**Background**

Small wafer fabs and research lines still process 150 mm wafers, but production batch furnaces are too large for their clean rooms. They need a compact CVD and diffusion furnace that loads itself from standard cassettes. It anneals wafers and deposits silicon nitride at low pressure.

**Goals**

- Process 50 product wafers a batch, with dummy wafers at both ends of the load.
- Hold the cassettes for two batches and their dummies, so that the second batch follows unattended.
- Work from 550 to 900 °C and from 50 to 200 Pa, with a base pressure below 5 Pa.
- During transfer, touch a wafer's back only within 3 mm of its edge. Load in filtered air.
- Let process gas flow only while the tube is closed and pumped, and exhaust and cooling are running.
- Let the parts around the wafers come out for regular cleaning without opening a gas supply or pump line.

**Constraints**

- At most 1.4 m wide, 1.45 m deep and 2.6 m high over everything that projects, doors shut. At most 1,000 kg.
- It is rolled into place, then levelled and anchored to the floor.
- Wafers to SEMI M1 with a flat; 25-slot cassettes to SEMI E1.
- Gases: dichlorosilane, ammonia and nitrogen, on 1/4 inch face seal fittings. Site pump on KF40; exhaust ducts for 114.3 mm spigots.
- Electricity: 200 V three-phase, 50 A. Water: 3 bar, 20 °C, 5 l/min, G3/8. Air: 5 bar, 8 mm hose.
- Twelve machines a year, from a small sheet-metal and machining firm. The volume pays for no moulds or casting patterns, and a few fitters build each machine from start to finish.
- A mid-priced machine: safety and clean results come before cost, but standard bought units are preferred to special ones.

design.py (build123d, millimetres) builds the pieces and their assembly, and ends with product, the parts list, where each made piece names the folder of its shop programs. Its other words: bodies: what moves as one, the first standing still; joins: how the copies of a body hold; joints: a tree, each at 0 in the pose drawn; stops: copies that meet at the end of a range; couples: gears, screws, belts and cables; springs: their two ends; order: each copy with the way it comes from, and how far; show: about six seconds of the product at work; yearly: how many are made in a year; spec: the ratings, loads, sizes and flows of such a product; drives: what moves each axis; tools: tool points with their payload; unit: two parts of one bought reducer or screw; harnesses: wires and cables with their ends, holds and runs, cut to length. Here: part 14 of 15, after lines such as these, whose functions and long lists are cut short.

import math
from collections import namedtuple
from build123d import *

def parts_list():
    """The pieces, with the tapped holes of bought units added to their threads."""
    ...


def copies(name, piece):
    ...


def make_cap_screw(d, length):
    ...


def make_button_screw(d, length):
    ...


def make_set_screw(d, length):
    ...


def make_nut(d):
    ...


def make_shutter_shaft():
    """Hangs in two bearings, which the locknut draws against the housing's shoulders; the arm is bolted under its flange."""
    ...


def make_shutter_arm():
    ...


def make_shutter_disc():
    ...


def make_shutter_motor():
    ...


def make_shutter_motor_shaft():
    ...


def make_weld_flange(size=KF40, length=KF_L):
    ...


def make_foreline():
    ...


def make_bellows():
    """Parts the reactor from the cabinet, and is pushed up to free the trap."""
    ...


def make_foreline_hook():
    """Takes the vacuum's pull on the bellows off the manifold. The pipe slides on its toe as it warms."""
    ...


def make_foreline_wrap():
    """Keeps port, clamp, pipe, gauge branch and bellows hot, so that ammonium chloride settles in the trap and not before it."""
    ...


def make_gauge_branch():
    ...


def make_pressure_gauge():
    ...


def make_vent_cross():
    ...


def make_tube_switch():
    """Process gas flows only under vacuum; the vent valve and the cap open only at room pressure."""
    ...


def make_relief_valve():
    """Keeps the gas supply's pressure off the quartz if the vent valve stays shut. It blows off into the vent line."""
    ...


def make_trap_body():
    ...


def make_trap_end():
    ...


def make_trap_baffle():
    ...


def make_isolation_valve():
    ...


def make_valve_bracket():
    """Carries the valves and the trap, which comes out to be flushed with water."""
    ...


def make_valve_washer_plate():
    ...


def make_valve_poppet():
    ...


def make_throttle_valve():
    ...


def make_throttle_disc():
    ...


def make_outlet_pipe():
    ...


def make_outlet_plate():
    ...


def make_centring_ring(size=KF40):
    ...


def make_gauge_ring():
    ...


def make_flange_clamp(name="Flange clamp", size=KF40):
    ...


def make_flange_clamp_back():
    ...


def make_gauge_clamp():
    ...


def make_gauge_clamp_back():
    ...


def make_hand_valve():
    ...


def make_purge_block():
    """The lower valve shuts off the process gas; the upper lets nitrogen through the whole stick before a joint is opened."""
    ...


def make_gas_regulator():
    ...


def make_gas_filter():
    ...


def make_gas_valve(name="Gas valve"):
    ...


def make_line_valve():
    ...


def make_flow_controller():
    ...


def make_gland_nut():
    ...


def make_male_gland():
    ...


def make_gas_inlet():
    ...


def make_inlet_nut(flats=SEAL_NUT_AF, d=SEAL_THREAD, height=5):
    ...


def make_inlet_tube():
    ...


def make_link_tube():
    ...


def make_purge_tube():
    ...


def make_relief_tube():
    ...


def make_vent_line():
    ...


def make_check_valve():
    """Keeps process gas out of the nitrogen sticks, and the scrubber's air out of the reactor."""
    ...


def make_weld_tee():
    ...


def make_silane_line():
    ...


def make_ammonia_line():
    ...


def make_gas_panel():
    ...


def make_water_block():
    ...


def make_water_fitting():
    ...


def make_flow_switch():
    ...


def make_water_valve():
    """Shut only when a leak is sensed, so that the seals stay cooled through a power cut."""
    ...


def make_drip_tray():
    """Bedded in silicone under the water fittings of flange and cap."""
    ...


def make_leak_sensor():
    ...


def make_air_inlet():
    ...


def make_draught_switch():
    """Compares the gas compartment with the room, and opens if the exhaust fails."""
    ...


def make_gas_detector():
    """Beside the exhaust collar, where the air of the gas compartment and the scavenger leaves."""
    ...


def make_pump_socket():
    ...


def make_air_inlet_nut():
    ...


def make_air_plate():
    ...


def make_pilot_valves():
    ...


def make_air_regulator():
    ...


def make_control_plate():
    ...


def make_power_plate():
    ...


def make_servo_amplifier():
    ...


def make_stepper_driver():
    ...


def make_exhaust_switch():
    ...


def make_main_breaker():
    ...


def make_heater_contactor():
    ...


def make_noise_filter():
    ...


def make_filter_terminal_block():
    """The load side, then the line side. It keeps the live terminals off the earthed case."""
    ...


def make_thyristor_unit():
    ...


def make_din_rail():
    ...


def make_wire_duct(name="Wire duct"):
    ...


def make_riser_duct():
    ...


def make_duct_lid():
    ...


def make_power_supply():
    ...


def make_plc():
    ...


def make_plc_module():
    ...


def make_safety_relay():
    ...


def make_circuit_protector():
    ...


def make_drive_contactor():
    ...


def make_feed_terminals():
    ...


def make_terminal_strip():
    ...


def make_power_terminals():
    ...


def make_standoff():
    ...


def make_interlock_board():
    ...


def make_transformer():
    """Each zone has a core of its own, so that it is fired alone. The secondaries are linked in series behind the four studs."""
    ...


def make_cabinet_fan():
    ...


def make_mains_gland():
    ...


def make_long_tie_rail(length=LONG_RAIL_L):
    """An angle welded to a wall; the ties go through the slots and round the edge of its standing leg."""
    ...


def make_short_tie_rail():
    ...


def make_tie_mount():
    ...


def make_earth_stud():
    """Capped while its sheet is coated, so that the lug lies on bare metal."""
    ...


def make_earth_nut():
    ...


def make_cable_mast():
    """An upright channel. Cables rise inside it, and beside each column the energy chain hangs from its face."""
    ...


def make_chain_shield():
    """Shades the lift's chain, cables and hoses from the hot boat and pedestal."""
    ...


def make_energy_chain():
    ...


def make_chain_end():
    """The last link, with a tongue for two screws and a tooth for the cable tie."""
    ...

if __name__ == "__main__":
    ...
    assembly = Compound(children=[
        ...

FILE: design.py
        *copies("Shutter shaft", make_shutter_shaft()),  # Shutter shaft
        *copies("Shutter arm", make_shutter_arm()),  # Shutter arm
        *copies("Shutter disc", make_shutter_disc()),  # Shutter disc
        *copies("Shutter motor", make_shutter_motor()),  # Shutter motor
        *copies("Shutter motor shaft", make_shutter_motor_shaft()),  # Shutter motor shaft
        *copies("Weld flange", make_weld_flange()),  # Weld flange
        *copies("Foreline", make_foreline()),  # Foreline
        *copies("Bellows", make_bellows()),  # Bellows
        *copies("Foreline hook", make_foreline_hook()),  # Foreline hook
        *copies("Foreline wrap", make_foreline_wrap()),  # Foreline wrap
        *copies("Gauge branch", make_gauge_branch()),  # Gauge branch
        *copies("Pressure gauge", make_pressure_gauge()),  # Pressure gauge
        *copies("Vent cross", make_vent_cross()),  # Vent cross
        *copies("Tube switch", make_tube_switch()),  # Tube switch
        *copies("Relief valve", make_relief_valve()),  # Relief valve
        *copies("Trap body", make_trap_body()),  # Trap body
        *copies("Trap end", make_trap_end()),  # Trap end
        *copies("Trap baffle", make_trap_baffle()),  # Trap baffle
        *copies("Isolation valve", make_isolation_valve()),  # Isolation valve
        *copies("Valve bracket", make_valve_bracket()),  # Valve bracket
        *copies("Valve washer plate", make_valve_washer_plate()),  # Valve washer plate
        *copies("Valve poppet", make_valve_poppet()),  # Valve poppet
        *copies("Throttle valve", make_throttle_valve()),  # Throttle valve
        *copies("Throttle disc", make_throttle_disc()),  # Throttle disc
        *copies("Outlet pipe", make_outlet_pipe()),  # Outlet pipe
        *copies("Outlet plate", make_outlet_plate()),  # Outlet plate
        *copies("Centring ring", make_centring_ring()),  # Centring ring
        *copies("Gauge ring", make_gauge_ring()),  # Gauge ring
        *copies("Flange clamp", make_flange_clamp()),  # Flange clamp
        *copies("Flange clamp back", make_flange_clamp_back()),  # Flange clamp back
        *copies("Gauge clamp", make_gauge_clamp()),  # Gauge clamp
        *copies("Gauge clamp back", make_gauge_clamp_back()),  # Gauge clamp back
        *copies("Hand valve", make_hand_valve()),  # Hand valve
        *copies("Purge block", make_purge_block()),  # Purge block
        *copies("Gas regulator", make_gas_regulator()),  # Gas regulator
        *copies("Gas filter", make_gas_filter()),  # Gas filter
        *copies("Gas valve", make_gas_valve()),  # Gas valve
        *copies("Line valve", make_line_valve()),  # Line valve
        *copies("Flow controller", make_flow_controller()),  # Flow controller
        *copies("Gland nut", make_gland_nut()),  # Gland nut
        *copies("Male gland", make_male_gland()),  # Male gland
        *copies("Gas inlet", make_gas_inlet()),  # Gas inlet
        *copies("Inlet nut", make_inlet_nut()),  # Inlet nut
        *copies("Inlet tube", make_inlet_tube()),  # Inlet tube
        *copies("Link tube", make_link_tube()),  # Link tube
        *copies("Purge tube", make_purge_tube()),  # Purge tube
        *copies("Relief tube", make_relief_tube()),  # Relief tube
        *copies("Vent line", make_vent_line()),  # Vent line
        *copies("Check valve", make_check_valve()),  # Check valve
        *copies("Weld tee", make_weld_tee()),  # Weld tee
        *copies("Silane line", make_silane_line()),  # Silane line
        *copies("Ammonia line", make_ammonia_line()),  # Ammonia line
        *copies("Gas panel", make_gas_panel()),  # Gas panel
        *copies("Water block", make_water_block()),  # Water block
        *copies("Water fitting", make_water_fitting()),  # Water fitting
        *copies("Flow switch", make_flow_switch()),  # Flow switch
        *copies("Water valve", make_water_valve()),  # Water valve
        *copies("Drip tray", make_drip_tray()),  # Drip tray
        *copies("Leak sensor", make_leak_sensor()),  # Leak sensor
        *copies("Air inlet", make_air_inlet()),  # Air inlet
        *copies("Draught switch", make_draught_switch()),  # Draught switch
        *copies("Gas detector", make_gas_detector()),  # Gas detector
        *copies("Pump socket", make_pump_socket()),  # Pump socket
        *copies("Air inlet nut", make_air_inlet_nut()),  # Air inlet nut
        *copies("Air plate", make_air_plate()),  # Air plate
        *copies("Pilot valves", make_pilot_valves()),  # Pilot valves
        *copies("Air regulator", make_air_regulator()),  # Air regulator
        *copies("Control plate", make_control_plate()),  # Control plate
        *copies("Power plate", make_power_plate()),  # Power plate
        *copies("Servo amplifier", make_servo_amplifier()),  # Servo amplifier
        *copies("Stepper driver", make_stepper_driver()),  # Stepper driver
        *copies("Exhaust switch", make_exhaust_switch()),  # Exhaust switch
        *copies("Main breaker", make_main_breaker()),  # Main breaker
        *copies("Heater contactor", make_heater_contactor()),  # Heater contactor
        *copies("Noise filter", make_noise_filter()),  # Noise filter
        *copies("Filter terminal block", make_filter_terminal_block()),  # Filter terminal block
        *copies("Thyristor unit", make_thyristor_unit()),  # Thyristor unit
        *copies("DIN rail", make_din_rail()),  # DIN rail
        *copies("Wire duct", make_wire_duct()),  # Wire duct
        *copies("Riser duct", make_riser_duct()),  # Riser duct
        *copies("Duct lid", make_duct_lid()),  # Duct lid
        *copies("Power supply", make_power_supply()),  # Power supply
        *copies("PLC", make_plc()),  # PLC
        *copies("PLC module", make_plc_module()),  # PLC module
        *copies("Safety relay", make_safety_relay()),  # Safety relay
        *copies("Circuit protector", make_circuit_protector()),  # Circuit protector
        *copies("Drive contactor", make_drive_contactor()),  # Drive contactor
        *copies("Feed terminals", make_feed_terminals()),  # Feed terminals
        *copies("Terminal strip", make_terminal_strip()),  # Terminal strip
        *copies("Power terminals", make_power_terminals()),  # Power terminals
        *copies("Standoff", make_standoff()),  # Standoff
        *copies("Interlock board", make_interlock_board()),  # Interlock board
        *copies("Transformer", make_transformer()),  # Transformer
        *copies("Cabinet fan", make_cabinet_fan()),  # Cabinet fan
        *copies("Mains gland", make_mains_gland()),  # Mains gland
        *copies("Long tie rail", make_long_tie_rail()),  # Long tie rail
        *copies("Short tie rail", make_short_tie_rail()),  # Short tie rail
        *copies("Tie mount", make_tie_mount()),  # Tie mount

        *copies("Earth stud", make_earth_stud()),  # Earth stud
        *copies("Earth nut", make_earth_nut()),  # Earth nut
        *copies("Cable mast", make_cable_mast()),  # Cable mast
        *copies("Chain shield", make_chain_shield()),  # Chain shield
        *copies("Energy chain", make_energy_chain()),  # Energy chain
        *copies("Chain end", make_chain_end()),  # Chain end
        *copies("Button screw M3x6", make_button_screw(3, 6)),  # Button screw M3x6
        *copies("Button screw M3x8", make_button_screw(3, 8)),  # Button screw M3x8
        *copies("Button screw M4x8", make_button_screw(4, 8)),  # Button screw M4x8
        *copies("Button screw M4x10", make_button_screw(4, 10)),  # Button screw M4x10
        *copies("Button screw M4x16", make_button_screw(4, 16)),  # Button screw M4x16
        *copies("Button screw M5x8", make_button_screw(5, 8)),  # Button screw M5x8
        *copies("Button screw M6x12", make_button_screw(6, 12)),  # Button screw M6x12
        *copies("Button screw M6x16", make_button_screw(6, 16)),  # Button screw M6x16
        *copies("Button screw M8x25", make_button_screw(8, 25)),  # Button screw M8x25
        *copies("Cap screw M3x8", make_cap_screw(3, 8)),  # Cap screw M3x8
        *copies("Cap screw M3x10", make_cap_screw(3, 10)),  # Cap screw M3x10
        *copies("Cap screw M3x16", make_cap_screw(3, 16)),  # Cap screw M3x16
        *copies("Cap screw M3x25", make_cap_screw(3, 25)),  # Cap screw M3x25
        *copies("Cap screw M3x30", make_cap_screw(3, 30)),  # Cap screw M3x30
        *copies("Cap screw M4x12", make_cap_screw(4, 12)),  # Cap screw M4x12
        *copies("Cap screw M4x16", make_cap_screw(4, 16)),  # Cap screw M4x16
        *copies("Cap screw M4x20", make_cap_screw(4, 20)),  # Cap screw M4x20
        *copies("Cap screw M4x30", make_cap_screw(4, 30)),  # Cap screw M4x30
        *copies("Cap screw M5x16", make_cap_screw(5, 16)),  # Cap screw M5x16
        *copies("Cap screw M5x20", make_cap_screw(5, 20)),  # Cap screw M5x20
        *copies("Cap screw M6x25", make_cap_screw(6, 25)),  # Cap screw M6x25
        *copies("Cap screw M6x30", make_cap_screw(6, 30)),  # Cap screw M6x30
        *copies("Cap screw M6x60", make_cap_screw(6, 60)),  # Cap screw M6x60
        *copies("Cap screw M8x22", make_cap_screw(8, 22)),  # Cap screw M8x22
        *copies("Cap screw M8x35", make_cap_screw(8, 35)),  # Cap screw M8x35
        *copies("Nut M4", make_nut(4)),  # Nut M4
        *copies("Nut M6", make_nut(6)),  # Nut M6
        *copies("Nut M10", make_nut(10)),  # Nut M10
        *copies("Nut M16", make_nut(16)),  # Nut M16
        *copies("Set screw M4x8", make_set_screw(4, 8)),  # Set screw M4x8
    ])

# Supplies and loads
#   200 V three-phase, 40 A: mains gland, power terminals, main breaker with its handle on the door, heater contactor; 10 mm2 (Supply, Feeder, Breaker link).
#   Heater: contactor, three thyristor units; 10 mm2 (Zones). Behind their fuses, three single-phase transformers; 6 mm2 (Primaries).
#     27, 54 and 27 V at 90 A to four element terminals; 35 mm2 (Heater leads). The centre primary is reversed, so the two shared leads also carry 90 A.
#   Earth: from the earth terminal to cabinet, transformer and both frames; straps to the heater, the noise filter and the five steel doors.
#   200 V, 10 A: fused noise filter (Control feed) to the foreline's heating tape, and to four circuit protectors: power supply;
#     controllers and limiters; the servo amplifiers' logic; their power, through the drive contactor (Panel).
#     Boat lift, robot lift (both with brakes) and robot turn each have a motor and an encoder cable (Axes).
#   24 V, 10 A in five fused outputs: PLC, touch panel, safety relays, interlock board, tower, pilot and water valves; sensors; stepper drivers (shutter, boat, fork) and brakes;
#     blowers and cabinet fan; flow controllers, throttle valve and pressure gauge.
#   Safety relay 1: emergency stop and the switches of the control, power, gas and heater doors; it drops heater, gases and drives.
#   Safety relay 2: the switches of the loading doors and the service door; it drops the drives, the shutter among them, and the process gases.
#   Interlock board: safety relay 1, limiters, flow switches and the exhaust switches of heater and gas compartment give HEAT to the heater contactor.
#     The air pressure switch and the TUBE loop then give GAS, which alone feeds the four process gas pilots through their PLC outputs.
#     TUBE, in series: safety relay 2, cap switch, the tube switch's vacuum relay, the pump's running contact, gas detector.
#   PLC inputs: buttons, travel, home, shutter, cassette, beam, mapping and leak sensors, the atmosphere relay, profile thermocouples.
#     The spikes go to controller and limiters. Every thermocouple stays in its own alloys as far as its instrument.
#   Air, 5 bar: air inlet, regulator, pilot valves; 4 mm hoses to eight gas valves, the isolation valve and the vent valve.
#   Water, 4 l/min: supply block, water valves, 8 mm PTFE hoses to the cooled flange and the seal cap, flow switches, return block.
#   Exhaust, 4.5 m3/min at the collar: through the gas door's slots and the scavenger; the gas compartment then stands 29 Pa below the room.
#   Vent: from behind the trap, through vent and check valve or through the relief valve, to the rear wall and the site's scrubber.
product = {
    "name": "Vertical LPCVD and diffusion furnace for 150 mm wafers",
    "yearly": 12,
    "pieces": parts_list(),
